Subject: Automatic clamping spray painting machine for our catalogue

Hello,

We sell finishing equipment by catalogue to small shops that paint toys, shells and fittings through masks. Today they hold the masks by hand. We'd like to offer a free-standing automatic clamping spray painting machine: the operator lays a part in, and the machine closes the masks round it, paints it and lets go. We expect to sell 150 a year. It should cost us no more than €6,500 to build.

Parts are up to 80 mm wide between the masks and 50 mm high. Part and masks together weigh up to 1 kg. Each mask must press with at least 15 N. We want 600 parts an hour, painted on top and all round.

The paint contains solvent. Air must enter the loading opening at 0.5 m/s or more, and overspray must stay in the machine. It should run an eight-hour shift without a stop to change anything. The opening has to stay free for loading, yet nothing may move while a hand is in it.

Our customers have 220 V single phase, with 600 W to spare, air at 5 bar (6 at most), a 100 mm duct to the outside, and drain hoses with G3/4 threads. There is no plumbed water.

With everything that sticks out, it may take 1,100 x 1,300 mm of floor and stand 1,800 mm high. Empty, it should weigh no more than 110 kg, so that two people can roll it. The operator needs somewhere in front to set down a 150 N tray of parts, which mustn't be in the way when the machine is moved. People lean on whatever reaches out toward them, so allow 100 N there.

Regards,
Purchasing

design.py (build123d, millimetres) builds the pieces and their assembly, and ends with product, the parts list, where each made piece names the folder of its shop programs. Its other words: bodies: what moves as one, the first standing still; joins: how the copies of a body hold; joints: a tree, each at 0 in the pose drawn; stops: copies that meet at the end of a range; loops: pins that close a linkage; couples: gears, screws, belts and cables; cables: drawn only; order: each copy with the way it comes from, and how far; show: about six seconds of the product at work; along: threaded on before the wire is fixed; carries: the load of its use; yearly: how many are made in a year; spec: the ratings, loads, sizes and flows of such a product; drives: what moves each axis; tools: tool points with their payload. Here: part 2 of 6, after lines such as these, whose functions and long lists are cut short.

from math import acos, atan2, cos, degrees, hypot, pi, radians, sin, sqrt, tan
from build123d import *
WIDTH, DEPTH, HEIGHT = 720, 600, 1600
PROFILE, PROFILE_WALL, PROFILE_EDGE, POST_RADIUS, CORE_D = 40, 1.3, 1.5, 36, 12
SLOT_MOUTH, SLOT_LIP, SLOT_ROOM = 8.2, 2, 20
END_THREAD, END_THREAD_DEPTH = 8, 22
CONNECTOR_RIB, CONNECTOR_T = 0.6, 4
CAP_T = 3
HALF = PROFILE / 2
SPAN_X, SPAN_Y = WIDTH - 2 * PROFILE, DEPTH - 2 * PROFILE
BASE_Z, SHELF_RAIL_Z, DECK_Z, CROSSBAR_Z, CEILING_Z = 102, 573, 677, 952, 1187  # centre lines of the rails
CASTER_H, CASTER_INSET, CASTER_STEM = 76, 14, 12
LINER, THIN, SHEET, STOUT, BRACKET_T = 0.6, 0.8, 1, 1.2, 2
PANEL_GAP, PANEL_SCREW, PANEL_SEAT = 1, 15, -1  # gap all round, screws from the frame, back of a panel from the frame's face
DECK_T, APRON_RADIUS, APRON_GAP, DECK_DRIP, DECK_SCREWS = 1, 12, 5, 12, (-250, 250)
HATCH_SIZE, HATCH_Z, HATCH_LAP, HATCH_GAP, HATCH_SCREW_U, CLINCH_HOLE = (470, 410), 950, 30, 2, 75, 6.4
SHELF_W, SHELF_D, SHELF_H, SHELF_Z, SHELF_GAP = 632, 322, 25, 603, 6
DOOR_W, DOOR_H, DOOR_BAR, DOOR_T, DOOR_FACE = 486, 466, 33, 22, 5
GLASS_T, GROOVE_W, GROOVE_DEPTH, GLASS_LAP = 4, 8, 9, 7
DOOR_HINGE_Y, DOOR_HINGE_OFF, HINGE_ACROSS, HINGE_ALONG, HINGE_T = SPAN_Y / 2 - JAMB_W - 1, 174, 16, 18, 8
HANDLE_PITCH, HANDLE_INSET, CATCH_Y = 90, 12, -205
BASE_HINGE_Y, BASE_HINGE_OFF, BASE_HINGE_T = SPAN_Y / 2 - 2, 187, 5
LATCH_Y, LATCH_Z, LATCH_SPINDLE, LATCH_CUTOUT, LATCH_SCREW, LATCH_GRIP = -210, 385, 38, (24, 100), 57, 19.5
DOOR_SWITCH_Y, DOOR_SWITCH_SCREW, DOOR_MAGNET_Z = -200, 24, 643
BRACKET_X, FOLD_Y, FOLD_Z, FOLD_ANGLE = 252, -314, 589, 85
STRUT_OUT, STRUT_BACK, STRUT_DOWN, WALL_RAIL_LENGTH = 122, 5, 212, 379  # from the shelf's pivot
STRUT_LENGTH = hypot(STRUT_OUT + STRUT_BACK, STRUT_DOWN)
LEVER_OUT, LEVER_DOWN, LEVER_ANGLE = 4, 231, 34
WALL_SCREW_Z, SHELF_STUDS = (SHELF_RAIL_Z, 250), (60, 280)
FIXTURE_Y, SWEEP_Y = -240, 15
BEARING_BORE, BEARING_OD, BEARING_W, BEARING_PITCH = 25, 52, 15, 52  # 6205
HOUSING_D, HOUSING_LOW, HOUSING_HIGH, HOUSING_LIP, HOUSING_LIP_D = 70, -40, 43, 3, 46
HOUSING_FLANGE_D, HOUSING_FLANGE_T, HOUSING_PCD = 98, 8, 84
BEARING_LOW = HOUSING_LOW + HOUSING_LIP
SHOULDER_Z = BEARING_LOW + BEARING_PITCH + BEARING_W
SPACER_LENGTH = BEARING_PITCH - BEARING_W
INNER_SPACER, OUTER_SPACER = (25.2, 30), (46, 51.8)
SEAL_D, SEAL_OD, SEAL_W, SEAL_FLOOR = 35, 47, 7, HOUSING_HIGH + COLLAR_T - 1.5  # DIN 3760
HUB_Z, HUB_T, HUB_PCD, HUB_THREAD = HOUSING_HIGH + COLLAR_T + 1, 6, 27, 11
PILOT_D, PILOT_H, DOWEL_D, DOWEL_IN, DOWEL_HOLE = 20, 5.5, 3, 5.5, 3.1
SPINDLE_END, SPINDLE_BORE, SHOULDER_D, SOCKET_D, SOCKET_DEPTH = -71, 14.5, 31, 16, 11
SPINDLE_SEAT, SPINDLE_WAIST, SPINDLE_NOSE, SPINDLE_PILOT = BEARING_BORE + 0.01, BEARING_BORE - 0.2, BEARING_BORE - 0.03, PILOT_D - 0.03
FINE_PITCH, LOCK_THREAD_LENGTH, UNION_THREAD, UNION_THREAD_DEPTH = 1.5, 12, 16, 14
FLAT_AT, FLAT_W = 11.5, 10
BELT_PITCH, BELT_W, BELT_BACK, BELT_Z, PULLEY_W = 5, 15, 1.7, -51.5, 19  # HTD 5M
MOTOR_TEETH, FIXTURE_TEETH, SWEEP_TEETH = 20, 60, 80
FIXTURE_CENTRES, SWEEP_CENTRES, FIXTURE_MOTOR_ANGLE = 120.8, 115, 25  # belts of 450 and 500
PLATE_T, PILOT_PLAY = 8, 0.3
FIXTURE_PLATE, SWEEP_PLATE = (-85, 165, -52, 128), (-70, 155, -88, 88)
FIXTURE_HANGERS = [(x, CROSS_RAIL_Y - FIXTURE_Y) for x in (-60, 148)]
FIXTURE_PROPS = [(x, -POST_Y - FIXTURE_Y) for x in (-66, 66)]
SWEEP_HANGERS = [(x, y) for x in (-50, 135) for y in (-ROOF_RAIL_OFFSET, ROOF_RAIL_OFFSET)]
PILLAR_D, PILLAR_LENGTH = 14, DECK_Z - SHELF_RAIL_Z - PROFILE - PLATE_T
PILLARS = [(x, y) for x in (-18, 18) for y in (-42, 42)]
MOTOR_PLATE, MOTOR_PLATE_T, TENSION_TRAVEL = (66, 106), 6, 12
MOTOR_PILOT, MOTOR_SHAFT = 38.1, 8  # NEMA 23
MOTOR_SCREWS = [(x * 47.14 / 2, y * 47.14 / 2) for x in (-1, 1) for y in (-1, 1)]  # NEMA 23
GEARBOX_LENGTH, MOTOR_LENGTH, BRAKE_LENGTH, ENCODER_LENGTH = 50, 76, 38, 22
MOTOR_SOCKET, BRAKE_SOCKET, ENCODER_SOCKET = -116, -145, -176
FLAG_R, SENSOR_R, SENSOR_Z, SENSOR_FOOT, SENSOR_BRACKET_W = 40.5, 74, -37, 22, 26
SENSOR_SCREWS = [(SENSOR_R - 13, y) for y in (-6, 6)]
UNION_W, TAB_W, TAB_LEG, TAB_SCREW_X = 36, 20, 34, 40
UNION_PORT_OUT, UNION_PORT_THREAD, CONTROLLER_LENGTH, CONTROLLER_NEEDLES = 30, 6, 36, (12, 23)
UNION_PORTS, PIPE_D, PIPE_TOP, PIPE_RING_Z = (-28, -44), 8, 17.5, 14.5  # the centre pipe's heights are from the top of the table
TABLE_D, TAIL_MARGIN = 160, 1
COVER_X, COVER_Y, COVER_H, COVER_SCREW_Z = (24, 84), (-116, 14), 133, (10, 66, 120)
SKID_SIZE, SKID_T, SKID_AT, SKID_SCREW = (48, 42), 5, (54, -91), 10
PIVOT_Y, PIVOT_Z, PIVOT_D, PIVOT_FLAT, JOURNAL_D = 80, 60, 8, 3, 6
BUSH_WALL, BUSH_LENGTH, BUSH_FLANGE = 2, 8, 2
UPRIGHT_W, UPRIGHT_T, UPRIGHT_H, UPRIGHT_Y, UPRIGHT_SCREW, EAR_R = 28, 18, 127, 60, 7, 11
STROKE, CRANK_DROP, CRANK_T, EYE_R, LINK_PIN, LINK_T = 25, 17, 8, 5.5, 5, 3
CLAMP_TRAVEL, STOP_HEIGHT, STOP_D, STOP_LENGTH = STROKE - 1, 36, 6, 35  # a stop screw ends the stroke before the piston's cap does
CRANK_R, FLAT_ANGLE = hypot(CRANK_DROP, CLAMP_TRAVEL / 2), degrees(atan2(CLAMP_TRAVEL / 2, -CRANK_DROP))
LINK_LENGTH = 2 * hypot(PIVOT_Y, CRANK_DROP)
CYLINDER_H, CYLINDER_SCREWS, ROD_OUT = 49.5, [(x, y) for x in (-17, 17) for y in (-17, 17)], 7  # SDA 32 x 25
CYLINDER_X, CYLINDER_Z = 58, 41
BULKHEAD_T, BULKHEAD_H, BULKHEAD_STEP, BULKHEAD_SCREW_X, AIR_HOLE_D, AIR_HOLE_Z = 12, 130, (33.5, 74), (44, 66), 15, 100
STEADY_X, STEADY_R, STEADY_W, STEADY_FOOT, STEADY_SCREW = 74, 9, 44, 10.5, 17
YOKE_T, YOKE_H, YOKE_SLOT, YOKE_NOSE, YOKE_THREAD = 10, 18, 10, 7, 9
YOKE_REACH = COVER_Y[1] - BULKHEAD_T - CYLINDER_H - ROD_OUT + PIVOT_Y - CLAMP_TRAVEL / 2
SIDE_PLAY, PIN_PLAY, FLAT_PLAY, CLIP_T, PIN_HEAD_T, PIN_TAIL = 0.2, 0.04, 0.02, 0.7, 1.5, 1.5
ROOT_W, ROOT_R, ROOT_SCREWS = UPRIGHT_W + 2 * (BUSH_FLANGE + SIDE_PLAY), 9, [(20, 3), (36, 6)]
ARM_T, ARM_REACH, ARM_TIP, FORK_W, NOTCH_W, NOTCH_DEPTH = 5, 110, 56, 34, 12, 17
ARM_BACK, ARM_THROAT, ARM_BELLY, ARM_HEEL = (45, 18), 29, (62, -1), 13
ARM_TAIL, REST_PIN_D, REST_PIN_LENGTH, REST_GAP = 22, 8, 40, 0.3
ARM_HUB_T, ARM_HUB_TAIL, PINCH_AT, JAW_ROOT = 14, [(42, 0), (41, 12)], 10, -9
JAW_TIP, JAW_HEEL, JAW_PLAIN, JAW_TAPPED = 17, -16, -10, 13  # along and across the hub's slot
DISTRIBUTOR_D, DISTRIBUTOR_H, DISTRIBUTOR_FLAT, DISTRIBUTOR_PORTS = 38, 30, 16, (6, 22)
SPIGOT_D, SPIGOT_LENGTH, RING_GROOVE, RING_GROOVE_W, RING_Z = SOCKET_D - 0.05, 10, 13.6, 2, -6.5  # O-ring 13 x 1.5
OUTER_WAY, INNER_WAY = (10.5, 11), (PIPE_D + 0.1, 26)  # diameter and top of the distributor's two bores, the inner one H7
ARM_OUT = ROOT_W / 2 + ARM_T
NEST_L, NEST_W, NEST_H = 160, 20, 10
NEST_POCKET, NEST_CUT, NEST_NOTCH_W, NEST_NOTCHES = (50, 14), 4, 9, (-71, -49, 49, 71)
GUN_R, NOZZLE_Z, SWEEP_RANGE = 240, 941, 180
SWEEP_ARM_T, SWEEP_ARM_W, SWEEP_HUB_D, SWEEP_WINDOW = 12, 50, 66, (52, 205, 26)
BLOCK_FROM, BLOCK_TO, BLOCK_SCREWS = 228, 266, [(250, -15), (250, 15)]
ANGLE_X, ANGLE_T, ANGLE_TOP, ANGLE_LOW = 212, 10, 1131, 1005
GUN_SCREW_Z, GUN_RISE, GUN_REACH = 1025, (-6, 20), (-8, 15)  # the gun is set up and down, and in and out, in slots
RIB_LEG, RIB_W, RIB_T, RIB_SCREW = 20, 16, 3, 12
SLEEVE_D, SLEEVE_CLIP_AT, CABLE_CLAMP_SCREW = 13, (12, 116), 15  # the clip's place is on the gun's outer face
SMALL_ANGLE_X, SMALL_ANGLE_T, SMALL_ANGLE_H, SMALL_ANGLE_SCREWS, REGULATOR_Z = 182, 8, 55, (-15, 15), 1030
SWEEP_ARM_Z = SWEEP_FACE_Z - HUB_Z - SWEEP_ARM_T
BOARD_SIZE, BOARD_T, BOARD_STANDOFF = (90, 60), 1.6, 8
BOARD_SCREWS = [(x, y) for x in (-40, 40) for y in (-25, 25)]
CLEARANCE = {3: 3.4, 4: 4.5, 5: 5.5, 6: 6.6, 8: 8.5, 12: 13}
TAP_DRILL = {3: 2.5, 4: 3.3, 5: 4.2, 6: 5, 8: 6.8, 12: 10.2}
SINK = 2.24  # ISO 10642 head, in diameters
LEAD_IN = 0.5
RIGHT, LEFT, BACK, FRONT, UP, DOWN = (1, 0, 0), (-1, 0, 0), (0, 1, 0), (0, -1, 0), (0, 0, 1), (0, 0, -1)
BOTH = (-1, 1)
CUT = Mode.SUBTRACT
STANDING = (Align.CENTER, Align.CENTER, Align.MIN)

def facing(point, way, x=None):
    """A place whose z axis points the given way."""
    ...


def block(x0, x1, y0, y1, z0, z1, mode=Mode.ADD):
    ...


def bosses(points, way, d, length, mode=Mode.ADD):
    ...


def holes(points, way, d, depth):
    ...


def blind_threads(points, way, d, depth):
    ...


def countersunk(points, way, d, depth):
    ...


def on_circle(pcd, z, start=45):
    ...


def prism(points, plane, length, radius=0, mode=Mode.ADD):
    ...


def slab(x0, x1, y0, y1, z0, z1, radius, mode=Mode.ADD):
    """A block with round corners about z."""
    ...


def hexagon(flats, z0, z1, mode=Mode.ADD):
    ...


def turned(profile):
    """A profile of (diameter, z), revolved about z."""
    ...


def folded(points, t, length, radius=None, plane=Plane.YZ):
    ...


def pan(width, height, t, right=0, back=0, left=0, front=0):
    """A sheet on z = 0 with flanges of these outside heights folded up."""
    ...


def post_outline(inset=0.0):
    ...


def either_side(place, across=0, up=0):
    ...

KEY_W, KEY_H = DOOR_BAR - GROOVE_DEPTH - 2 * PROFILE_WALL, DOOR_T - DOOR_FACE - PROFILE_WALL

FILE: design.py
GASKET_T, GASKET_GAP = 3, HOUSING_HIGH - PROFILE - DECK_T


def make_deck_gasket():
    with BuildPart() as part:  # closed-cell foam, squeezed by a third between deck and collar
        Cylinder(HOUSING_D / 2 + 10, GASKET_T, align=STANDING)
        Hole(HOUSING_D / 2 + 1)
    return part.part


SPINDLE_TOP, WAIST_FROM, WAIST_TO = HUB_Z + PILOT_H, BEARING_LOW + BEARING_W + 2, BEARING_LOW + BEARING_PITCH - 2
SPINDLE_TAIL = [(SPINDLE_NOSE - 2, SPINDLE_END), (SPINDLE_NOSE, SPINDLE_END + 1), (SPINDLE_NOSE, BEARING_LOW - 1), (SPINDLE_SEAT, BEARING_LOW)]
SPINDLE_RELIEF = [(SPINDLE_SEAT, WAIST_FROM), (SPINDLE_WAIST, WAIST_FROM + 2), (SPINDLE_WAIST, WAIST_TO - 2), (SPINDLE_SEAT, WAIST_TO)]
SPINDLE_HEAD = [(SPINDLE_SEAT, SHOULDER_Z), (SHOULDER_D, SHOULDER_Z), (SHOULDER_D, SHOULDER_Z + 1), (SEAL_D, SHOULDER_Z + 1), (SEAL_D, HUB_Z - 3 * LEAD_IN)]
SPINDLE_FACE = [(SEAL_D - 2 * LEAD_IN, HUB_Z), (SPINDLE_PILOT, HUB_Z), (SPINDLE_PILOT, SPINDLE_TOP - LEAD_IN), (SPINDLE_PILOT - 2 * LEAD_IN, SPINDLE_TOP)]
SPINDLE_SOCKET = [(SOCKET_D + LEAD_IN, SPINDLE_TOP), (SOCKET_D, SPINDLE_TOP - 2 * LEAD_IN), (SOCKET_D, SPINDLE_TOP - SOCKET_DEPTH),
    (SPINDLE_BORE, SPINDLE_TOP - SOCKET_DEPTH)]


def make_spindle():
    """Its bearings are pressed on at the bench; collar, table and sweep arm go on over its head afterward."""
    with BuildPart() as part:
        turned([(SPINDLE_BORE, SPINDLE_END), *SPINDLE_TAIL, *SPINDLE_RELIEF, *SPINDLE_HEAD, *SPINDLE_FACE, *SPINDLE_SOCKET])
        holes([(0, 0, SPINDLE_END)], UP, UNION_THREAD, UNION_THREAD_DEPTH)
        blind_threads(on_circle(HUB_PCD, HUB_Z), DOWN, 4, HUB_THREAD)
        holes([(HUB_PCD / 2, 0, HUB_Z)], DOWN, DOWEL_D, DOWEL_IN + 2)
        block(FLAT_AT, BEARING_BORE, -BEARING_BORE, BEARING_BORE, BELT_Z - FLAT_W / 2, BELT_Z + FLAT_W / 2, CUT)
    return part.part


def hub_holes(t, dowel_angle=0):
    """For a spindle's pilot, its four screws and its dowel."""
    holes([(0, 0, 0)], UP, PILOT_D, t)
    holes(on_circle(HUB_PCD, 0), UP, CLEARANCE[4], t)
    holes(on_circle(HUB_PCD, 0, dowel_angle)[:1], UP, DOWEL_HOLE, t)


def sleeve(bore, outside, length):
    with BuildPart() as part:
        Cylinder(outside / 2, length, align=STANDING)
        Hole(bore / 2)
    return part.part


def make_inner_spacer():
    return sleeve(*INNER_SPACER, SPACER_LENGTH)


def make_outer_spacer():
    return sleeve(*OUTER_SPACER, SPACER_LENGTH)


def make_pillar():
    return sleeve(CLEARANCE[6], PILLAR_D, PILLAR_LENGTH)


FIXTURE_MOTOR, SWEEP_MOTOR = Rot(0, 0, FIXTURE_MOTOR_ANGLE) * Pos(FIXTURE_CENTRES, 0), Pos(SWEEP_CENTRES, 0)
FIXTURE_SENSORS, SWEEP_SENSORS = (180,), (90, 90 + SWEEP_RANGE)
SWEEP_SPINDLE_ANGLE = SWEEP_SENSORS[0] - 180


def drive_plate(size, fixings, motor, sensors):
    with BuildPart() as part:
        slab(*size, -PLATE_T, 0, 8)
        holes([(0, 0, 0)], DOWN, HOUSING_D + PILOT_PLAY, PLATE_T)
        holes(on_circle(HOUSING_PCD, 0), DOWN, 5, PLATE_T)
        holes([(x, y, 0) for x, y in fixings], DOWN, CLEARANCE[6], PLATE_T)
        holes([(motor * Pos(x, y)).position for x, y in PILLARS], DOWN, 6, PLATE_T)
        holes([(Rot(0, 0, angle) * Pos(x, y)).position for angle in sensors for x, y in SENSOR_SCREWS], DOWN, 4, PLATE_T)
    return part.part


def make_fixture_plate():
    return drive_plate(FIXTURE_PLATE, FIXTURE_HANGERS + FIXTURE_PROPS, FIXTURE_MOTOR, FIXTURE_SENSORS)


def make_sweep_plate():
    return drive_plate(SWEEP_PLATE, SWEEP_HANGERS, SWEEP_MOTOR, SWEEP_SENSORS)


def make_motor_plate():
    with BuildPart() as part:  # slides on its pillars to tension the belt
        with BuildSketch():
            RectangleRounded(*MOTOR_PLATE, 6)
            Circle((MOTOR_PILOT + PILOT_PLAY) / 2, mode=CUT)
            with Locations(*PILLARS):
                SlotCenterToCenter(TENSION_TRAVEL, CLEARANCE[6], mode=CUT)
        extrude(amount=MOTOR_PLATE_T)
        holes([(x, y, 0) for x, y in MOTOR_SCREWS], UP, 4, MOTOR_PLATE_T)
    return part.part


def make_sensor_bracket():
    drop = SENSOR_Z + PLATE_T
    with BuildPart() as part:
        folded([(0, drop - 10), (0, 0), (-SENSOR_FOOT, 0)], BRACKET_T, SENSOR_BRACKET_W, plane=Plane.XZ)
        holes([(x - SENSOR_R, y, 0) for x, y in SENSOR_SCREWS], DOWN, CLEARANCE[4], BRACKET_T)
        holes([(0, 0, drop)], LEFT, CLEARANCE[8], BRACKET_T)
    return part.part


def make_torque_tab():
    """Keeps the rotary union's body from turning."""
    with BuildPart() as part:
        folded([(0, TAB_LEG), (0, 0), (TAB_LEG, 0)], BRACKET_T, TAB_W, plane=Plane.XY)
        holes([(TAB_SCREW_X - UNION_W / 2, 0, 0)], BACK, CLEARANCE[5], BRACKET_T)
        holes([(0, FIXTURE_Y + SPAN_Y / 2, 0)], RIGHT, CLEARANCE[5], BRACKET_T)
    return part.part


# Clamp head

BULKHEAD_Y = COVER_Y[1] - BULKHEAD_T / 2
REST_PIN_AT = (UPRIGHT_Y - PIVOT_Y, ROOT_R + REST_GAP + REST_PIN_D / 2)
HEAD_FIXINGS = [(x * UPRIGHT_SCREW, y * UPRIGHT_Y) for y in (1, -1) for x in BOTH] + [(x, BULKHEAD_Y) for x in BULKHEAD_SCREW_X]
STEADY_FIXINGS, SKID_FIXINGS = either_side((STEADY_X + BUSH_LENGTH / 2, -PIVOT_Y), up=STEADY_SCREW), either_side(SKID_AT, SKID_SCREW)
COVER_FIXINGS = [(1, COVER_X[1], z) for z in COVER_SCREW_Z] + [(-1, COVER_X[0], COVER_SCREW_Z[-1])]


def make_table():
    with BuildPart() as part:
        with BuildSketch() as sketch:
            Circle(TABLE_D / 2)
            with Locations((sum(COVER_X) / 2, sum(COVER_Y) / 2)):
                RectangleRounded(*[high - low + 2 * TAIL_MARGIN for low, high in (COVER_X, COVER_Y)], 2)
            fillet(sketch.vertices().filter_by(lambda v: abs(hypot(v.X, v.Y) - TABLE_D / 2) < 0.01), 4.2)
        extrude(amount=HUB_T)
        hub_holes(HUB_T)
        countersunk([(x, y, 0) for x, y in HEAD_FIXINGS], UP, 5, HUB_T)
        holes([(x, y, 0) for x, y in STEADY_FIXINGS + SKID_FIXINGS], UP, 4, HUB_T)
    return part.part


SPIGOT = [(SPIGOT_D - 2 * LEAD_IN, -SPIGOT_LENGTH), (SPIGOT_D, LEAD_IN - SPIGOT_LENGTH), (SPIGOT_D, 0), (DISTRIBUTOR_D, 0)]


def make_distributor():
    """Closes the spindle's bore, and parts the air in the union's centre pipe from the air round it. The table's screws go through it."""
    with BuildPart() as part:
        turned([(0, -SPIGOT_LENGTH), *SPIGOT, (DISTRIBUTOR_D, DISTRIBUTOR_H), (0, DISTRIBUTOR_H)])
        with BuildSketch(Plane.XY.offset(RING_Z)):
            Circle(SOCKET_D / 2)
            Circle(RING_GROOVE / 2, mode=CUT)
        extrude(amount=RING_GROOVE_W / 2, both=True, mode=CUT)
        for d, top in (OUTER_WAY, INNER_WAY):
            holes([(0, 0, -SPIGOT_LENGTH)], UP, d, top + SPIGOT_LENGTH)
        with Locations((0, 0, OUTER_WAY[1])):  # leads the pipe's O-ring in
            Cone(OUTER_WAY[0] / 2, 0, OUTER_WAY[0] / 2 * tan(radians(20)), align=STANDING, mode=CUT)
        block(-DISTRIBUTOR_D, DISTRIBUTOR_D, DISTRIBUTOR_FLAT, DISTRIBUTOR_D, 0, DISTRIBUTOR_H, CUT)
        holes([(0, 0, z) for z in DISTRIBUTOR_PORTS], BACK, 6, DISTRIBUTOR_FLAT)
        holes(on_circle(HUB_PCD, 0), UP, CLEARANCE[4], DISTRIBUTOR_H)
    return part.part


def make_skid():
    """Fills the gap under the table's tail, where it passes the deck's edge."""
    with BuildPart() as part:  # thin enough to pass over the deck
        with BuildSketch():
            RectangleRounded(*SKID_SIZE, 4)
        extrude(amount=SKID_T)
        countersunk([(side * SKID_SCREW, 0, SKID_T) for side in BOTH], DOWN, 4, SKID_T)
    return part.part


def make_upright():
    """Carries one arm and one end of the nest. Its origin is the pivot; x points along the arm."""
    middle = UPRIGHT_Y - PIVOT_Y
    with BuildPart() as part:
        with BuildSketch() as sketch:
            with Locations((middle, UPRIGHT_H / 2 - PIVOT_Z)):
                Rectangle(UPRIGHT_T, UPRIGHT_H)
            Rectangle(-middle, 2 * EAR_R, align=(Align.MAX, Align.CENTER))
            Circle(EAR_R)
            fillet(sketch.vertices().filter_by(lambda v: v.X < -1 and abs(v.Y) < EAR_R + 1), 7)
        extrude(amount=UPRIGHT_W / 2, both=True)
        Hole(PIVOT_D / 2 + BUSH_WALL)
        chamfer(part.edges(Select.LAST).filter_by(GeomType.CIRCLE), LEAD_IN)
        with Locations(REST_PIN_AT):
            Hole(REST_PIN_D / 2)
        blind_threads([(middle, -PIVOT_Z, side * UPRIGHT_SCREW) for side in BOTH], BACK, 5, 12)
        blind_threads([(middle, UPRIGHT_H - PIVOT_Z, 0)], FRONT, 4, 12)
        holes([(middle - UPRIGHT_T / 2, STOP_HEIGHT, 0)], RIGHT, STOP_D, UPRIGHT_T)
    return part.part


def make_bulkhead():
    """The drive housing's rear wall, which carries the cylinder. It lies on its outer face; y is the height above the table."""
    inner, outer, (step_x, step_z) = COVER_X[0] + SHEET, COVER_X[1] - SHEET, BULKHEAD_STEP
    with BuildPart() as part:
        with BuildSketch() as sketch:
            Polygon((step_x, 0), (outer, 0), (outer, BULKHEAD_H), (inner, BULKHEAD_H), (inner, step_z), BULKHEAD_STEP, align=None)
            fillet(sketch.vertices().sort_by_distance(BULKHEAD_STEP)[0], 5.5)
        extrude(amount=BULKHEAD_T)
        countersunk([(CYLINDER_X + x, CYLINDER_Z + y, 0) for x, y in CYLINDER_SCREWS], UP, 6, BULKHEAD_T)
        holes([(CYLINDER_X, AIR_HOLE_Z, 0)], UP, AIR_HOLE_D, BULKHEAD_T)
        blind_threads([(x, 0, BULKHEAD_T / 2) for x in BULKHEAD_SCREW_X], BACK, 5, 12)
        for side, x, z in COVER_FIXINGS:
            blind_threads([(x - side * SHEET, z, BULKHEAD_T / 2)], (-side, 0, 0), 3, 8)
    return part.part


def make_steady():
    """Bears the outer end of the drive shaft. It finds its place on the shaft before its screws are tightened."""
    foot = STEADY_FOOT - PIVOT_Z
    with BuildPart() as part:
        with BuildSketch() as sketch:
            Circle(STEADY_R)
            Rectangle(2 * STEADY_R, PIVOT_Z, align=(Align.CENTER, Align.MAX))
            with Locations((0, foot)):
                Rectangle(STEADY_W, STEADY_FOOT, align=(Align.CENTER, Align.MAX))
            fillet([sketch.vertices().sort_by_distance((side * STEADY_R, foot))[0] for side in BOTH], 3.2)
        extrude(amount=BUSH_LENGTH)
        Hole(JOURNAL_D / 2 + BUSH_WALL)
        chamfer(part.edges(Select.LAST).filter_by(GeomType.CIRCLE), LEAD_IN)
        holes([(side * STEADY_SCREW, -PIVOT_Z, BUSH_LENGTH / 2) for side in BOTH], BACK, CLEARANCE[4], STEADY_FOOT)
    return part.part


def make_head_cover():
    """Lies on its outer face, with the front toward +x."""
    deep = COVER_X[1] - COVER_X[0]
    with BuildPart() as part:
        pan(COVER_Y[1] - COVER_Y[0], COVER_H, SHEET, right=deep, back=deep)
        holes([(sum(COVER_Y) / 2 - BULKHEAD_Y, z - COVER_H / 2, 0) for z in COVER_SCREW_Z], UP, CLEARANCE[3], SHEET)
    return part.part


def make_cover_side():
    """Welded into the head cover; it drops over the drive shaft."""
    with BuildPart() as part:
        block(COVER_Y[0] + SHEET, COVER_Y[1], 0, COVER_H - SHEET, 0, SHEET)
        with BuildSketch():
            with Locations((-PIVOT_Y, 0)):
                SlotCenterToCenter(2 * PIVOT_Z, PIVOT_D + 2, rotation=90)
        extrude(amount=SHEET, mode=CUT)
        holes([(BULKHEAD_Y, COVER_SCREW_Z[-1], 0)], UP, CLEARANCE[3], SHEET)
    return part.part


def make_nest():
    with BuildPart() as part:
        slab(-NEST_L / 2, NEST_L / 2, -NEST_W / 2, NEST_W / 2, 0, NEST_H, 2)
        with BuildSketch(Plane.XY.offset(NEST_H)):
            SlotOverall(*NEST_POCKET)  # takes the part
            with Locations(*[(x, 0) for x in NEST_NOTCHES]):
                Rectangle(NEST_NOTCH_W, NEST_W)
        extrude(amount=-NEST_CUT, mode=CUT)
        countersunk([(side * UPRIGHT_Y, 0, NEST_H) for side in BOTH], DOWN, 4, NEST_H)
    return part.part


def shaft_hole():
    """A broached hole with two flats for an arm's shaft, H7."""
    with BuildSketch() as sketch:
        Circle(PIVOT_D / 2)
        with PolarLocations(PIVOT_FLAT, 2):
            Rectangle(PIVOT_D, PIVOT_D, align=(Align.MIN, Align.CENTER), mode=CUT)
    return sketch.sketch


def arm_outline():
    inner = ARM_REACH - FORK_W
    with BuildSketch() as sketch:
        Polygon((0, -ROOT_R), ARM_BELLY, (ARM_REACH, ARM_HEEL), (ARM_REACH, ARM_TIP), (inner, ARM_TIP), (inner, ARM_THROAT), ARM_BACK, (0, ROOT_R), align=None)
        for corner, radius in ((ARM_BELLY, 60), ((ARM_REACH, ARM_HEEL), 18), ((ARM_REACH, ARM_TIP), 3), ((inner, ARM_TIP), 3), ((inner, ARM_THROAT), 6),
            (ARM_BACK, 20)):
            fillet(sketch.vertices().sort_by_distance(corner)[0], radius)
        Circle(ROOT_R)
    return sketch.sketch


def make_arm_block():
    """Joins the two cheeks of an arm."""
    with BuildPart() as part:
        extrude(arm_outline(), ROOT_W / 2, both=True)
        block(EAR_R + 2, ARM_BACK[0] - 2, -ARM_TIP, ARM_TIP, -ROOT_W, ROOT_W, Mode.INTERSECT)
        with Locations(*ROOT_SCREWS):
            Hole(4 / 2)
    return part.part


def arm_cheek(outward):
    """Its notch takes a mask's M10 crossbar, whose nuts grip both cheeks; its tail meets the rest pin if somebody leans on the open arm."""
    with BuildPart() as part:
        with BuildSketch():
            add(arm_outline())
            SlotCenterPoint((-ARM_TAIL / 2, 0), (0, 0), 2 * ROOT_R)
            Circle(PIVOT_D / 2, mode=CUT)  # H7
            with Locations((ARM_REACH - FORK_W / 2, ARM_TIP)):
                SlotOverall(2 * NOTCH_DEPTH, NOTCH_W, rotation=90, mode=CUT)
        extrude(amount=ARM_T)
        countersunk([(x, y, ARM_T * (outward > 0)) for x, y in ROOT_SCREWS], (0, 0, -outward), 4, ARM_T)
    return part.part


def make_arm_plate():
    return arm_cheek(1)


def make_opposite_arm_plate():
    return arm_cheek(-1)


JAWS = Rot(0, 0, FLAT_ANGLE + 90)


def make_arm_hub():
    """Its two jaws are drawn onto the shaft's flats, so that the arm is driven without play."""
    corners = [(JAW_HEEL, 0), (JAW_HEEL, JAW_PLAIN), (JAW_TIP, JAW_PLAIN), (JAW_TIP, JAW_TAPPED), (0, JAW_TAPPED)]
    pinch = JAWS * facing((PINCH_AT, 0, 0), BACK)
    with BuildPart() as part:
        prism([tuple((JAWS * Pos(*p)).position)[:2] for p in corners] + ARM_HUB_TAIL, Plane.XY.offset(-ARM_HUB_T / 2), ARM_HUB_T, 2.6)
        with BuildSketch():
            with Locations(JAWS * Pos(JAW_TIP, 0)):
                SlotOverall(2 * (JAW_TIP - JAW_ROOT), 2 * PIVOT_FLAT + PIN_PLAY)
        extrude(amount=ARM_HUB_T / 2, both=True, mode=CUT)
        with Locations(*ROOT_SCREWS):
            Hole(CLEARANCE[4] / 2)
        holes([pinch.position], Plane(pinch).z_dir, 5, JAW_TAPPED)
        holes([pinch.position], -Plane(pinch).z_dir, CLEARANCE[5], -JAW_PLAIN)
    return part.part


def stop_tip():
    """Where the back of the closed arm's block meets the rim of the stop screw's point."""
    closed = 2 * atan2(CLAMP_TRAVEL / 2, CRANK_DROP)
    back = closed + atan2(ARM_BACK[1] - ROOT_R, ARM_BACK[0])
    return (STOP_HEIGHT - 0.4 * STOP_D - ROOT_R * cos(closed)) / tan(back) - ROOT_R * sin(closed)


SHAFT_D, SHAFT_FLAT, SHAFT_END_D, SHAFT_START = PIVOT_D - PIN_PLAY, PIVOT_FLAT - FLAT_PLAY / 2, JOURNAL_D - PIN_PLAY, -ARM_OUT - ARM_HUB_T
IDLE_SHAFT = [(SHAFT_D, ARM_OUT + CRANK_T)]
DRIVE_SHAFT = [(SHAFT_D, STEADY_X - BUSH_FLANGE - LEAD_IN), (SHAFT_END_D, STEADY_X - BUSH_FLANGE - LEAD_IN), (SHAFT_END_D, STEADY_X + BUSH_LENGTH)]


def arm_shaft(profile):
    """Round in its bushes and cheeks, with two ground flats for the hub on one side and the cranks on the other."""
    with BuildPart() as part:
        turned([(0, SHAFT_START), (SHAFT_D, SHAFT_START), *profile, (0, profile[-1][1])])
        rims = part.edges().filter_by(GeomType.CIRCLE).sort_by(Axis.Z)
        chamfer([rims[0], rims[-1]], LEAD_IN)
        for side in BOTH:
            for face in BOTH:
                block(face * SHAFT_FLAT, face * PIVOT_D, -PIVOT_D, PIVOT_D, side * ARM_OUT, side * TABLE_D, CUT)
    return part.part


def make_idle_shaft():
    return arm_shaft(IDLE_SHAFT)


def make_drive_shaft():
    return arm_shaft(DRIVE_SHAFT)


def make_crank():
    """The flats of its hole carry the torque; its set screw bears on the shaft's flat and keeps it in place."""
    lean = acos((ROOT_R - EYE_R) / CRANK_R)
    side = [(r * sin(lean), y + r * cos(lean)) for r, y in ((ROOT_R, 0), (EYE_R, CRANK_R))]
    with BuildPart() as part:
        with BuildSketch():
            Circle(ROOT_R)
            Polygon(*side, *[(-x, y) for x, y in side[::-1]], align=None)
            with Locations((0, CRANK_R)):
                Circle(EYE_R)
                Circle(LINK_PIN / 2, mode=CUT)
            add(shaft_hole(), mode=CUT)
        extrude(amount=CRANK_T / 2, both=True)
        holes([(0, 0, 0)], RIGHT, 4, ROOT_R + 1)
    return part.part


def make_yoke():
    """Its origin is the end of the piston rod; the crank pin slides across in its slot."""
    with BuildPart() as part:
        slab(0, YOKE_REACH + YOKE_NOSE, -YOKE_H / 2, YOKE_H / 2, -YOKE_T / 2, YOKE_T / 2, 2)
        with BuildSketch():
            with Locations((YOKE_REACH, 0)):
                SlotOverall(YOKE_SLOT, LINK_PIN + PIN_PLAY, rotation=90)
        extrude(amount=YOKE_T / 2, both=True, mode=CUT)
        holes([(0, 0, 0)], RIGHT, 6, YOKE_REACH)
    return part.part


def make_link():
    """Runs from an upward crank to a downward one, so that the arms close together."""
    with BuildPart() as part:
        with BuildSketch():
            SlotCenterToCenter(LINK_LENGTH, 2 * EYE_R)
        extrude(amount=LINK_T)
        holes([(side * LINK_LENGTH / 2, 0, 0) for side in BOTH], UP, LINK_PIN, LINK_T)
    return part.part


LINK_GRIP, YOKE_GRIP = CRANK_T + LINK_T + 2 * SIDE_PLAY, 2 * CRANK_T + YOKE_T + 3 * SIDE_PLAY
PIN_HEAD, GROOVE_D, GROOVE = 8, 4, CLIP_T + 0.05  # DIN 6799


def clevis_pin(grip):
    with BuildPart() as part:
        bosses([(0, 0, 0)], DOWN, PIN_HEAD, PIN_HEAD_T)
        bosses([(0, 0, 0)], UP, LINK_PIN - PIN_PLAY, grip)
        bosses([(0, 0, grip)], UP, GROOVE_D, GROOVE)
        bosses([(0, 0, grip + GROOVE)], UP, LINK_PIN - PIN_PLAY, PIN_TAIL)
        chamfer(part.edges().sort_by(Axis.Z)[-1], LEAD_IN)
    return part.part


def make_yoke_pin():
    return clevis_pin(YOKE_GRIP)


def make_link_pin():
    return clevis_pin(LINK_GRIP)


# Gun carrier

def make_sweep_arm():
    """z runs from the face toward the collar, as on the spindle."""
    start, end, wide = SWEEP_WINDOW
    with BuildPart() as part:
        with BuildSketch() as sketch:
            Circle(SWEEP_HUB_D / 2)
            Rectangle(BLOCK_TO, SWEEP_ARM_W, align=(Align.MIN, Align.CENTER))
            fillet(sketch.vertices().filter_by(lambda v: 0 < v.X < SWEEP_HUB_D), 20)
            with Locations(((start + end) / 2, 0)):
                SlotOverall(end - start, wide, mode=CUT)
        extrude(amount=SWEEP_ARM_T)
        hub_holes(SWEEP_ARM_T, SWEEP_SPINDLE_ANGLE)
        holes([(x, y, 0) for x, y in BLOCK_SCREWS], UP, 6, SWEEP_ARM_T)
    return part.part


def make_gun_block():
    with BuildPart() as part:
        block(0, BLOCK_TO - BLOCK_FROM, -SWEEP_ARM_W / 2, SWEEP_ARM_W / 2, 0, SWEEP_ARM_Z - ANGLE_TOP)
        holes([(x - BLOCK_FROM, y, 0) for x, y in BLOCK_SCREWS], UP, CLEARANCE[6], SWEEP_ARM_Z - ANGLE_TOP)
    return part.part


def angle_bar(long, short, t):
    """A length of angle as wide as the sweep arm, its heel on the z axis."""
    prism([(0, 0), (long, 0), (long, t), (t, t), (t, short), (0, short)], Plane.XY.offset(-SWEEP_ARM_W / 2), SWEEP_ARM_W)


GUN_ANGLE = (ANGLE_TOP - ANGLE_LOW, BLOCK_TO - ANGLE_X, ANGLE_T)
SMALL_ANGLE = (ANGLE_X + ANGLE_T - SMALL_ANGLE_X, SMALL_ANGLE_H, SMALL_ANGLE_T)
RISE_SLOT = [(ANGLE_TOP - GUN_SCREW_Z - rise, 0, 0) for rise in GUN_RISE]
REACH_SLOTS = [[(0, x - ANGLE_X - reach, y) for reach in GUN_REACH] for x, y in BLOCK_SCREWS]


def make_gun_bracket():
    """The gun slides in its upright leg and tilts about its one bolt; the bracket slides in and out under the block."""
    with BuildPart() as part:
        angle_bar(*GUN_ANGLE)
        for ends, way, d in ((RISE_SLOT, BACK, 8), *[(ends, RIGHT, 6) for ends in REACH_SLOTS]):
            start, end = (Vector(*p) for p in ends)
            with BuildSketch(Plane(origin=(start + end) / 2, x_dir=end - start, z_dir=way)):
                SlotCenterToCenter((end - start).length, CLEARANCE[d])
            extrude(amount=ANGLE_T, mode=CUT)
        holes([(ANGLE_T + RIB_SCREW, 0, 0)], BACK, 4, ANGLE_T)
        holes([(0, ANGLE_T + RIB_SCREW, 0)], RIGHT, 4, ANGLE_T)
        blind_threads([(ANGLE_TOP - ANGLE_LOW, ANGLE_T / 2, y) for y in SMALL_ANGLE_SCREWS], LEFT, 4, 10)
    return part.part


def make_regulator_bracket():
    with BuildPart() as part:
        angle_bar(*SMALL_ANGLE)
        holes([(SMALL_ANGLE[0] - ANGLE_T / 2, 0, y) for y in SMALL_ANGLE_SCREWS], BACK, CLEARANCE[4], SMALL_ANGLE_T)
        holes([(0, REGULATOR_Z - ANGLE_LOW + SMALL_ANGLE_T, y) for y in SMALL_ANGLE_SCREWS], RIGHT, CLEARANCE[4], SMALL_ANGLE_T)
    return part.part


def make_valve_board():
    with BuildPart() as part:
        Box(*BOARD_SIZE, BOARD_T, align=STANDING)
        holes([(x, y, 0) for x, y in BOARD_SCREWS], UP, 3.2, BOARD_T)
    return part.part


# Standard fasteners

def shank(d, length, socket, head_top):
    turned([(0, 0), (d, 0), (d, 0.1 * d - length), (0.8 * d, -length), (0, -length)])
    hexagon(socket, head_top - 0.4 * d, head_top, CUT)


def make_cap_screw(d, length):
    with BuildPart() as part:
        Cylinder({4: 7, 5: 8.5, 6: 10}[d] / 2, d, align=STANDING)
        shank(d, length, d - 1, d)
    return part.part


def make_button_screw(d, length):
    head, high = min(1.9 * d, 14), 0.55 * d
    with BuildPart() as part:
        turned([(0, 0), (head, 0), (head, 0.2 * high), (0.8 * head, 0.65 * high), (0.45 * head, high), (0, high)])
        shank(d, length, (d + 1) / 2, high)
    return part.part


def make_sunk_screw(d, length):
    with BuildPart() as part:
        turned([(0, 0), (SINK * d, 0), (d, (1 - SINK) * d / 2), (0, (1 - SINK) * d / 2)])
        shank(d, length, 0.62 * d, 0)
    return part.part


def make_set_screw(d, length):
    with BuildPart() as part:
        shank(d, length, d / 2, 0)
    return part.part


def make_hex_screw(d, length, flats, high):
    with BuildPart() as part:
        hexagon(flats, 0, high)
        turned([(0, 0), (d, 0), (d, 0.1 * d - length), (0.8 * d, -length), (0, -length)])
    return part.part


def make_clinch_nut():
    with BuildPart() as part:
        turned([(5, -0.9), (CLINCH_HOLE, -0.9), (CLINCH_HOLE, 0), (8.7, 0), (8.7, 2), (5, 2)])
    return part.part


def make_dowel(d, length):
    with BuildPart() as part:
        Cylinder(d / 2, length, align=STANDING)
        chamfer(part.edges().filter_by(GeomType.CIRCLE), 0.1 * d)
    return part.part


def make_o_ring(bore, cord):
    with BuildPart() as part:
        Torus((bore + cord) / 2, cord / 2)
    return part.part


def make_rest_pin():
    with BuildPart() as part:  # ISO 8752, as fitted
        Cylinder(REST_PIN_D / 2 + 0.04, REST_PIN_LENGTH, align=STANDING)
        chamfer(part.edges().filter_by(GeomType.CIRCLE), LEAD_IN)
        Hole(REST_PIN_D / 2 - 1.5)
        block(-0.3, 0.3, 0, REST_PIN_D, 0, REST_PIN_LENGTH, CUT)
    return part.part


def make_nut(d, flats, high):
    with BuildPart() as part:
        hexagon(flats, 0, high)
        Hole(d / 2)
    return part.part


def make_disc(d, high):
    with BuildPart() as part:
        Cylinder(d / 2, high, align=STANDING)
        chamfer(part.edges().sort_by(Axis.Z)[-1], 0.4)
    return part.part


def make_pad(width, height, t):
    with BuildPart() as part:
        Box(width, height, t, align=STANDING)
    return part.part


def make_e_clip(groove, outside):
    with BuildPart() as part:
        Cylinder(outside / 2, CLIP_T, align=STANDING)
        Hole(groove / 2)
        block(0, outside, -0.42 * groove, 0.42 * groove, 0, CLIP_T, CUT)
    return part.part


def make_stud(d, length):
    with BuildPart() as part:
        bosses([(0, 0, 0)], DOWN, d, length)
        chamfer(part.edges().filter_by(GeomType.CIRCLE), LEAD_IN)
    return part.part


def make_cable_clamp():
    ring = SLEEVE_D + 4
    with BuildPart() as part:
        block(0, CABLE_CLAMP_SCREW + 6, -6, 6, 0, 3)
        bosses([(0, -6, ring / 2)], BACK, ring, 12)
        holes([(0, -6, ring / 2)], BACK, SLEEVE_D - 0.4, 12)
        holes([(CABLE_CLAMP_SCREW, 0, 0)], UP, CLEARANCE[4], 3)
    return part.part


def make_sleeve_collar():
    with BuildPart() as part:
        Cylinder(14, 10, align=STANDING)
        Hole(SLEEVE_D / 2 - 0.2)
        block(0, 14, -0.5, 0.5, 0, 10, CUT)
        bosses([(10, -10, 5)], BACK, 4, 18)
    return part.part


def make_grommet(hole, bore):
    with BuildPart() as part:
        turned([(bore, 1.5), (hole + 3, 1.5), (hole + 4, 0), (hole, 0), (hole, -STOUT), (hole + 2, -STOUT), (hole, -3), (bore, -3)])
    return part.part


# Bought fittings of the frame; z points out of the profile's face

def make_slot_nut(d):
    with BuildPart() as part:
        bosses([(0, 0, -SLOT_LIP)], DOWN, 16, 5)
        block(-3.9, 3.9, -8, 8, -8, 0, Mode.INTERSECT)
        bosses([(0, 0, -SLOT_LIP)], UP, 7.7, SLOT_LIP - 0.5)
        Hole(d / 2)
    return part.part


def make_connector():
    """A lever in the other profile's slot, free to turn under the rail's end screw. Its rib rests on the lips; the set screw in its tail
    bears on the slot's floor, and so draws the rail tight."""
    face = SLOT_LIP + CONNECTOR_RIB
    with BuildPart() as part:
        block(-8, 8, -12, 30, face, face + CONNECTOR_T)
        block(-4, 4, -12, 30, CONNECTOR_RIB, face)
        block(-8, 8, 8, 12, SLOT_LIP, face)
        bosses([(0, 25, face)], UP, 6, HALF - CORE_D / 2 - face)
        holes([(0, 25, 0)], UP, 3.4, 4)
        holes([(0, 0, 0)], UP, CLEARANCE[END_THREAD], face + CONNECTOR_T)
    return part.part

def make_panel_block():
    slot = -HALF - PANEL_SEAT
    with BuildPart() as part:
        block(-10, 10, -PANEL_SCREW, 7, slot - 10, 0)
        block(-10, 10, -PANEL_SCREW - SLOT_LIP, -PANEL_SCREW, slot - 4.1, slot + 4.1)
        block(-10, 10, -PANEL_SCREW - 6, -PANEL_SCREW - SLOT_LIP, slot - 8, slot + 8)
        holes([(0, 0, 0)], DOWN, 5, 12)
    return part.part


def make_post_cap():
    with BuildPart() as part:
        extrude(post_outline(), CAP_T)
        chamfer(part.edges().group_by(Axis.Z)[-1], 1)
        bosses([(0, 0, 0)], DOWN, TAP_DRILL[END_THREAD] + 0.04, 10)
    return part.part


GUSSET_LEG, GUSSET_W, GUSSET_T, GUSSET_SCREW = 40, 34, 4, 24


def make_gusset(leg, width, t, screw, d):
    with BuildPart() as part:
        prism([(0, 0), (leg, 0), (leg, t + 1), (t + 1, leg), (0, leg)], Plane.XY.offset(-width / 2), width)
        block(t, leg + 1, t, leg + 1, 3 - width / 2, width / 2 - 3, CUT)
        holes([(screw, 0, 0)], BACK, CLEARANCE[d], t)
        holes([(0, screw, 0)], RIGHT, CLEARANCE[d], t)
    return part.part


def make_caster_body():
    with BuildPart() as part:
        turned([(76, 4), (82, 4), (85, 7), (84, 28), (78, 31), (72, 66), (60, 72), (60, CASTER_H), (CASTER_STEM, CASTER_H), (CASTER_STEM, CASTER_H + 20),
            (0, CASTER_H + 20), (0, 62), (66, 62), (72, 30), (76, 26)])
        block(4, 45, -45, -9, 34, 58, CUT)
        block(4, 45, 9, 45, 34, 58, CUT)
    return part.part


def make_caster_foot():
    with BuildPart() as part:
        turned([(0, 0), (40, 0), (40, 9), (10, 14), (10, 62), (0, 62)])
    return part.part


def make_caster_wheel():
    with BuildPart() as part:
        Cylinder(19, 18, align=STANDING)
        bosses([(0, 0, 18)], UP, 8, 17)
    return part.part


# Bought fittings of the doors and the shelf

PANE = (DOOR_W - 2 * (DOOR_BAR - GLASS_LAP), DOOR_H - 2 * (DOOR_BAR - GLASS_LAP))
FRONT_PANE = (SPAN_X - 4, CEILING_Z - CROSSBAR_Z - PROFILE - 4)


def make_glazing_strip(width, height, lap):
    with BuildPart() as part:
        Box(width + 4, height + 4, GROOVE_W)
        Box(width, height, GLASS_T, mode=CUT)
        Box(width - 2 * lap, height - 2 * lap, GROOVE_W, mode=CUT)
    return part.part


def make_corner_key():
    with BuildPart() as part:
        prism([(0, 0), (52, 0), (52, KEY_W), (KEY_W, KEY_W), (KEY_W, 52), (0, 52)], Plane.XY.offset(-KEY_H), KEY_H)
        prism([(4, 4), (52, 4), (52, KEY_W - 3), (KEY_W - 3, KEY_W - 3), (KEY_W - 3, 52), (4, 52)], Plane.XY.offset(-12), 12, mode=CUT)
    return part.part


def hinge_leaf(side, across, reach, t, pad=True):
    """A leaf toward side x; the fixed one (+1) has the pin and the outer knuckles."""
    if pad:
        slab(0, side * reach, -30, 30, 0, t, 2)
        holes([(side * across, y, t) for y in (-HINGE_ALONG, HINGE_ALONG)], DOWN, CLEARANCE[5], t)
        holes([(side * across, y, t) for y in (-HINGE_ALONG, HINGE_ALONG)], DOWN, 10.5, 3)
    bosses([(0, -30, t)], BACK, 2 * t - 1, 60)
    for y, length in ([(-12.1, 24.2)] if side > 0 else [(-30, 18), (12, 18)]):
        holes([(0, y, t)], BACK, 2 * t + 0.6, length)
    bosses([(0, -13, t)], BACK, 5 if side > 0 else 5.1, 26, Mode.ADD if side > 0 else CUT)


def make_hinge_leaf(side, across=HINGE_ACROSS, reach=30, t=HINGE_T):
    with BuildPart() as part:
        hinge_leaf(side, across, reach, t)
    return part.part


def make_base_hinge_post():
    """Its leaf lies on the post's slot, inside the door's edge; a heel stops the door at 120 degrees."""
    with BuildPart() as part:
        block(-1, 2, -30, 30, -HALF - 9, BASE_HINGE_T)
        holes([(2, y, -HALF) for y in (-HINGE_ALONG, HINGE_ALONG)], LEFT, CLEARANCE[5], 3)
        prism([(0, 0), (4, 0), (7.5, BASE_HINGE_T), (7.5, BASE_HINGE_T + 4), (4, BASE_HINGE_T + 4 * sqrt(3)), (0, BASE_HINGE_T)], Plane.XZ.offset(-30), 60)
        hinge_leaf(1, 0, 0, BASE_HINGE_T, pad=False)
    return part.part


def make_handle():
    with BuildPart() as part:
        prism([(-54, 0), (-54, 16), (-38, 40), (38, 40), (54, 16), (54, 0), (36, 0), (36, 20), (30, 29), (-30, 29), (-36, 20), (-36, 0)], Plane.YZ.offset(-9),
            18, 2)
        holes([(0, side * HANDLE_PITCH / 2, 0) for side in BOTH], UP, CLEARANCE[5], 5)
        holes([(0, side * HANDLE_PITCH / 2, 5) for side in BOTH], UP, 10.5, 40)
    return part.part


def make_door_catch():
    with BuildPart() as part:
        block(-15, 15, -HALF, 9, 0, 3)
        block(-20, 20, -PROFILE, -HALF, DOOR_T - PROFILE - PANEL_SEAT + SHEET, 3)
        holes([(0, 0, 0)], UP, CLEARANCE[5], 3)
    return part.part


def make_door_switch():
    with BuildPart() as part:
        slab(-32, 32, -8, 7, 0, 3, 3)
        slab(-16, 16, -8, 7, 3, 22, 1)
        holes([(side * DOOR_SWITCH_SCREW, 0, 0) for side in BOTH], UP, CLEARANCE[5], 3)
    return part.part


def make_latch_body():
    with BuildPart() as part:
        slab(-17, 17, -64, 64, 0, 6, 2)
        slab(-11.8, 11.8, -49.8, 49.8, -13, 0, 2)
        holes([(0, side * LATCH_SCREW, 0) for side in BOTH], UP, 4, 5.2)
        holes([(0, LATCH_SPINDLE, 6)], DOWN, 10.1, 19)
        block(-9, 1.5, LATCH_SPINDLE - 9, LATCH_SPINDLE + 1.5, -8.1, -3.9, CUT)
    return part.part


def make_latch_handle():
    with BuildPart() as part:
        slab(-9, 9, -63, 17, 6.1, 10, 8.5)
        bosses([(0, 0, 6.1)], DOWN, 10, 22.6)
        block(-8, 0, -1.5, 1.5, -8, -4)
        block(-3.5, 3.5, -3.5, 3.5, -19.3, -16.5)
        holes([(0, 0, -19.3)], UP, 4, 8)
    return part.part


def make_latch_cam():
    with BuildPart() as part:
        slab(-58, 8, -8, 8, 0, 3, 4)
        block(-3.5, 3.5, -3.5, 3.5, 0, 3, CUT)
    return part.part


def strut_foot(angle):
    """How far the strut's sliding pin lies under the shelf's pivot."""
    return STRUT_OUT * sin(radians(angle)) + sqrt(STRUT_LENGTH**2 - (STRUT_OUT * cos(radians(angle)) + STRUT_BACK) ** 2)


def make_wall_rail():
    wall = -DEPTH / 2 - FOLD_Y
    with BuildPart() as part:
        prism([(-8, 8), (-8, -WALL_RAIL_LENGTH), (wall + 9, -WALL_RAIL_LENGTH), (wall + 9, 8)], Plane.YZ.offset(-10), 20, 7)
        block(-10, 10, wall, wall + 9, -WALL_RAIL_LENGTH, 8, CUT)
        block(-8.8, 8.8, -8, wall - 1.2, -WALL_RAIL_LENGTH, 8, CUT)
        with BuildSketch(Plane.YZ):
            Circle(2.55)
            SlotCenterPoint((STRUT_BACK, -(STRUT_DOWN + strut_foot(FOLD_ANGLE)) / 2), (STRUT_BACK, -STRUT_DOWN), 5.06)
            with Locations((-LEVER_OUT, -LEVER_DOWN)):
                Circle(2.05)
                SlotArc(Edge.make_circle(8, start_angle=270 - LEVER_ANGLE / 2, end_angle=270 + LEVER_ANGLE / 2), 2.04)
        extrude(amount=10, both=True, mode=CUT)
        holes([(0, wall, z - FOLD_Z) for z in WALL_SCREW_Z], FRONT, CLEARANCE[5], 2)
    return part.part


def make_shelf_arm():
    top = SHELF_Z - SHEET - FOLD_Z
    with BuildPart() as part:
        block(-13, 13, -295, 7, -7, top)
        block(-11.7, 11.7, -295, 7, -7, top - 1.2, CUT)
        bosses([(-13.8, 0, 0)], RIGHT, 5, 27.6)
        bosses([(-12, 0, 0), (10.1, 0, 0)], RIGHT, 10, 1.9)
        holes([(-13, -STRUT_OUT, 0)], RIGHT, 5.1, 26)
        holes([(0, -out, top) for out in SHELF_STUDS], DOWN, CLEARANCE[4], 2)
    return part.part


def make_strut():
    with BuildPart() as part:
        prism([(-5, -11), (STRUT_LENGTH + 5, -11), (STRUT_LENGTH + 5, 5), (-5, 5)], Plane.YZ.offset(-11.5), 23, 4.9)
        block(-10.3, 10.3, -5, STRUT_LENGTH + 5, -9.8, 5, CUT)
        block(-10.3, 10.3, -5, 25, -11, 5, CUT)
        block(-10.3, 10.3, STRUT_LENGTH - 70, STRUT_LENGTH + 5, -11, 5, CUT)
        bosses([(-13.8, y, 0) for y in (0, STRUT_LENGTH)], RIGHT, 5, 27.6)
    return part.part


def make_release_lever():
    nose = hypot(LEVER_OUT + STRUT_BACK, LEVER_DOWN - STRUT_DOWN) - 2.5
    stop = radians(270 - LEVER_ANGLE / 2)
    with BuildPart() as part:
        prism([(2, -3), (11, 16), (4, 20), (-3.5, 2)], Plane.YZ.offset(-8.6), 17.2)
        bosses([(-8.6, 0, 0)], RIGHT, 2 * nose, 17.2, Mode.INTERSECT)
        prism([(2, -3), (-3.5, 2), (-18, -21), (-16.3, -22), (-8, -10), (-1, -10)], Plane.YZ.offset(-8.6), 17.2)
        bosses([(-10, 0, 0)], RIGHT, 4, 20)
        bosses([(-10, 8 * cos(stop), 8 * sin(stop))], RIGHT, 2, 20)
    return part.part


# Bought drive parts

def tip_diameter(teeth):
    return teeth * BELT_PITCH / pi - 1.14  # HTD 5M


def pulley(teeth, bore):
    tip = tip_diameter(teeth)
    with BuildSketch() as rim:
        Circle(tip / 2)
        with PolarLocations(tip / 2 - 0.6, teeth):
            Circle(1.55, mode=CUT)
    extrude(rim.sketch, PULLEY_W / 2 - 1, both=True)
    bosses([(0, 0, -PULLEY_W / 2), (0, 0, PULLEY_W / 2 - 1)], UP, tip + 5, 1)
    holes([(0, 0, -PULLEY_W)], UP, bore, 2 * PULLEY_W)


MOTOR_SET_Z, MOTOR_FLAT = -2.5, 3.5


def make_motor_pulley():
    with BuildPart() as part:
        pulley(MOTOR_TEETH, MOTOR_SHAFT)
        holes([(0, 0, MOTOR_SET_Z)], RIGHT, 4, 20)
    return part.part


def make_spindle_pulley(teeth):
    with BuildPart() as part:
        bosses([(0, 0, 0)], UP, 32, BEARING_LOW - BELT_Z)
        pulley(teeth, BEARING_BORE)
        holes([(0, 0, 0)], RIGHT, 6, 70)
        holes([(-FLAG_R, 0, PULLEY_W / 2)], DOWN, 5, 12)
        holes(on_circle(tip_diameter(teeth) / 2 + 14, -PULLEY_W / 2), UP, tip_diameter(teeth) / 2 - 28, PULLEY_W)
    return part.part


def make_belt(teeth, centres):
    big, small = tip_diameter(teeth) / 2, tip_diameter(MOTOR_TEETH) / 2
    lean = acos((big - small) / centres)
    with BuildPart() as part:
        with BuildSketch():
            for grown, mode in ((BELT_BACK, Mode.ADD), (0, CUT)):
                span = [Vector(x + (r + grown) * cos(lean), (r + grown) * sin(lean)) for x, r in ((0, big), (centres, small))]
                Circle(big + grown, mode=mode)
                with Locations((centres, 0)):
                    Circle(small + grown, mode=mode)
                Polygon(*[(p.X, -p.Y) for p in span], *span[::-1], align=None, mode=mode)
            step = (span[1] - span[0]).normalized() * BELT_PITCH
            free = [span[0] + step * k + Vector(cos(lean), sin(lean)) * 0.1 for k in range(4, int((span[1] - span[0]).length / BELT_PITCH) - 1)]
            with Locations(*[(p.X, side * p.Y) for p in free for side in BOTH]):
                Circle(1.5)
        extrude(amount=BELT_W / 2, both=True)
    return part.part


def make_motor_stator():
    """Planetary gearbox, motor, brake and encoder in one case."""
    brake = -GEARBOX_LENGTH - MOTOR_LENGTH
    with BuildPart() as part:
        slab(-28.5, 28.5, -28.5, 28.5, -5, 0, 4)
        bosses([(0, 0, 0)], DOWN, 52, GEARBOX_LENGTH)
        slab(-28.5, 28.5, -28.5, 28.5, brake, -GEARBOX_LENGTH, 4)
        holes([(x * 1.15, y * 1.15, -GEARBOX_LENGTH) for x, y in MOTOR_SCREWS], DOWN, 19, MOTOR_LENGTH)
        holes([(x, y, 0) for x, y in MOTOR_SCREWS], DOWN, 4.8, 5)
        bosses([(0, 0, 0)], UP, MOTOR_PILOT, 1.6)
        bosses([(0, 0, brake)], DOWN, 55, BRAKE_LENGTH)
        bosses([(0, 0, brake - BRAKE_LENGTH)], DOWN, 50, ENCODER_LENGTH)
        for z in (MOTOR_SOCKET, BRAKE_SOCKET, ENCODER_SOCKET):
            block(-8, 8, 20, 36, z - 6, z + 6)
        holes([(0, 0, 2)], DOWN, MOTOR_SHAFT + 0.06, 46)
        holes([(0, 0, -14)], DOWN, 35, 20.2)
    return part.part


def make_motor_rotor():
    """Planet carrier and output shaft."""
    with BuildPart() as part:
        bosses([(0, 0, 21)], DOWN, MOTOR_SHAFT, 63)
        bosses([(0, 0, -14.1)], DOWN, 34.4, 20)
        block(MOTOR_FLAT, 5, -5, 5, 6, 21, CUT)
    return part.part


def make_locknut():
    with BuildPart() as part:
        turned([(25, 0), (32, 0), (38, 2), (38, 7), (25, 7)])
        with PolarLocations(19, 4):
            Box(4, 5, 14, mode=CUT)
    return part.part


def make_lip_seal():
    rim, lip = SEAL_OD + 0.25, SEAL_D - 0.6
    with BuildPart() as part:
        turned([(rim, 0), (rim, SEAL_W), (43, SEAL_W), (43, 1.5), (39, 1.5), (38, 6), (lip, 5), (lip, 4), (37, 0)])
    return part.part


def make_buffer():
    with BuildPart() as part:
        turned([(0, -10), (6, -10), (6, 0), (40, 0), (40, 18), (36, 20), (0, 20)])
    return part.part


def make_proximity_switch():
    with BuildPart() as part:
        bosses([(0, 0, FLAG_R + 5.25 - SENSOR_R)], UP, 8, 45)
        hexagon(13, 0, 4)
    return part.part


UNION_TAB_Z, TABLE_OVER_UNION = SHELF_RAIL_Z - (DECK_Z - HALF + SPINDLE_END), HUB_Z + HUB_T - SPINDLE_END


def make_union_rotor():
    """One passage runs up its centre pipe, the other round the pipe and on through the spindle's bore."""
    outer, inner = UNION_PORTS
    top, ring = TABLE_OVER_UNION + PIPE_TOP, TABLE_OVER_UNION + PIPE_RING_Z
    with BuildPart() as part:
        bosses([(0, 0, 0)], UP, UNION_THREAD, 11)
        hexagon(22, -6, 0)
        bosses([(0, 0, -6)], DOWN, 18, 50.2)
        bosses([(0, 0, -56.2)], DOWN, 22, 2)
        holes([(0, 0, outer - 2)], UP, 12, 13 - outer)
        holes([(0, 0, outer)], LEFT, 3, 10)
        turned([(0, outer - 2), (PIPE_D, outer - 2), (PIPE_D, ring - 0.7), (6.4, ring - 0.7), (6.4, ring + 0.7), (PIPE_D, ring + 0.7), (PIPE_D, top - LEAD_IN),
            (PIPE_D - 2 * LEAD_IN, top), (0, top)])
        holes([(0, 0, top)], DOWN, 4, top - inner + 2)
        holes([(0, 0, inner)], LEFT, 3, 10)
    return part.part


def make_union_body():
    with BuildPart() as part:
        slab(-UNION_W / 2, UNION_W / 2, -UNION_W / 2, UNION_W / 2, -56.1, -6.1, 7)
        bosses([(0, 0, z) for z in UNION_PORTS], LEFT, 11, UNION_PORT_OUT)
        holes([(0, 0, z) for z in UNION_PORTS], LEFT, 4, UNION_PORT_OUT)
        holes([(-UNION_PORT_OUT, 0, z) for z in UNION_PORTS], RIGHT, 6, UNION_PORT_THREAD)
        holes([(0, 0, z - 2.5) for z in UNION_PORTS], UP, 23, 5)
        Hole(18.06 / 2)
        holes([(UNION_W / 2, 0, UNION_TAB_Z)], LEFT, 5, 7.5)
    return part.part
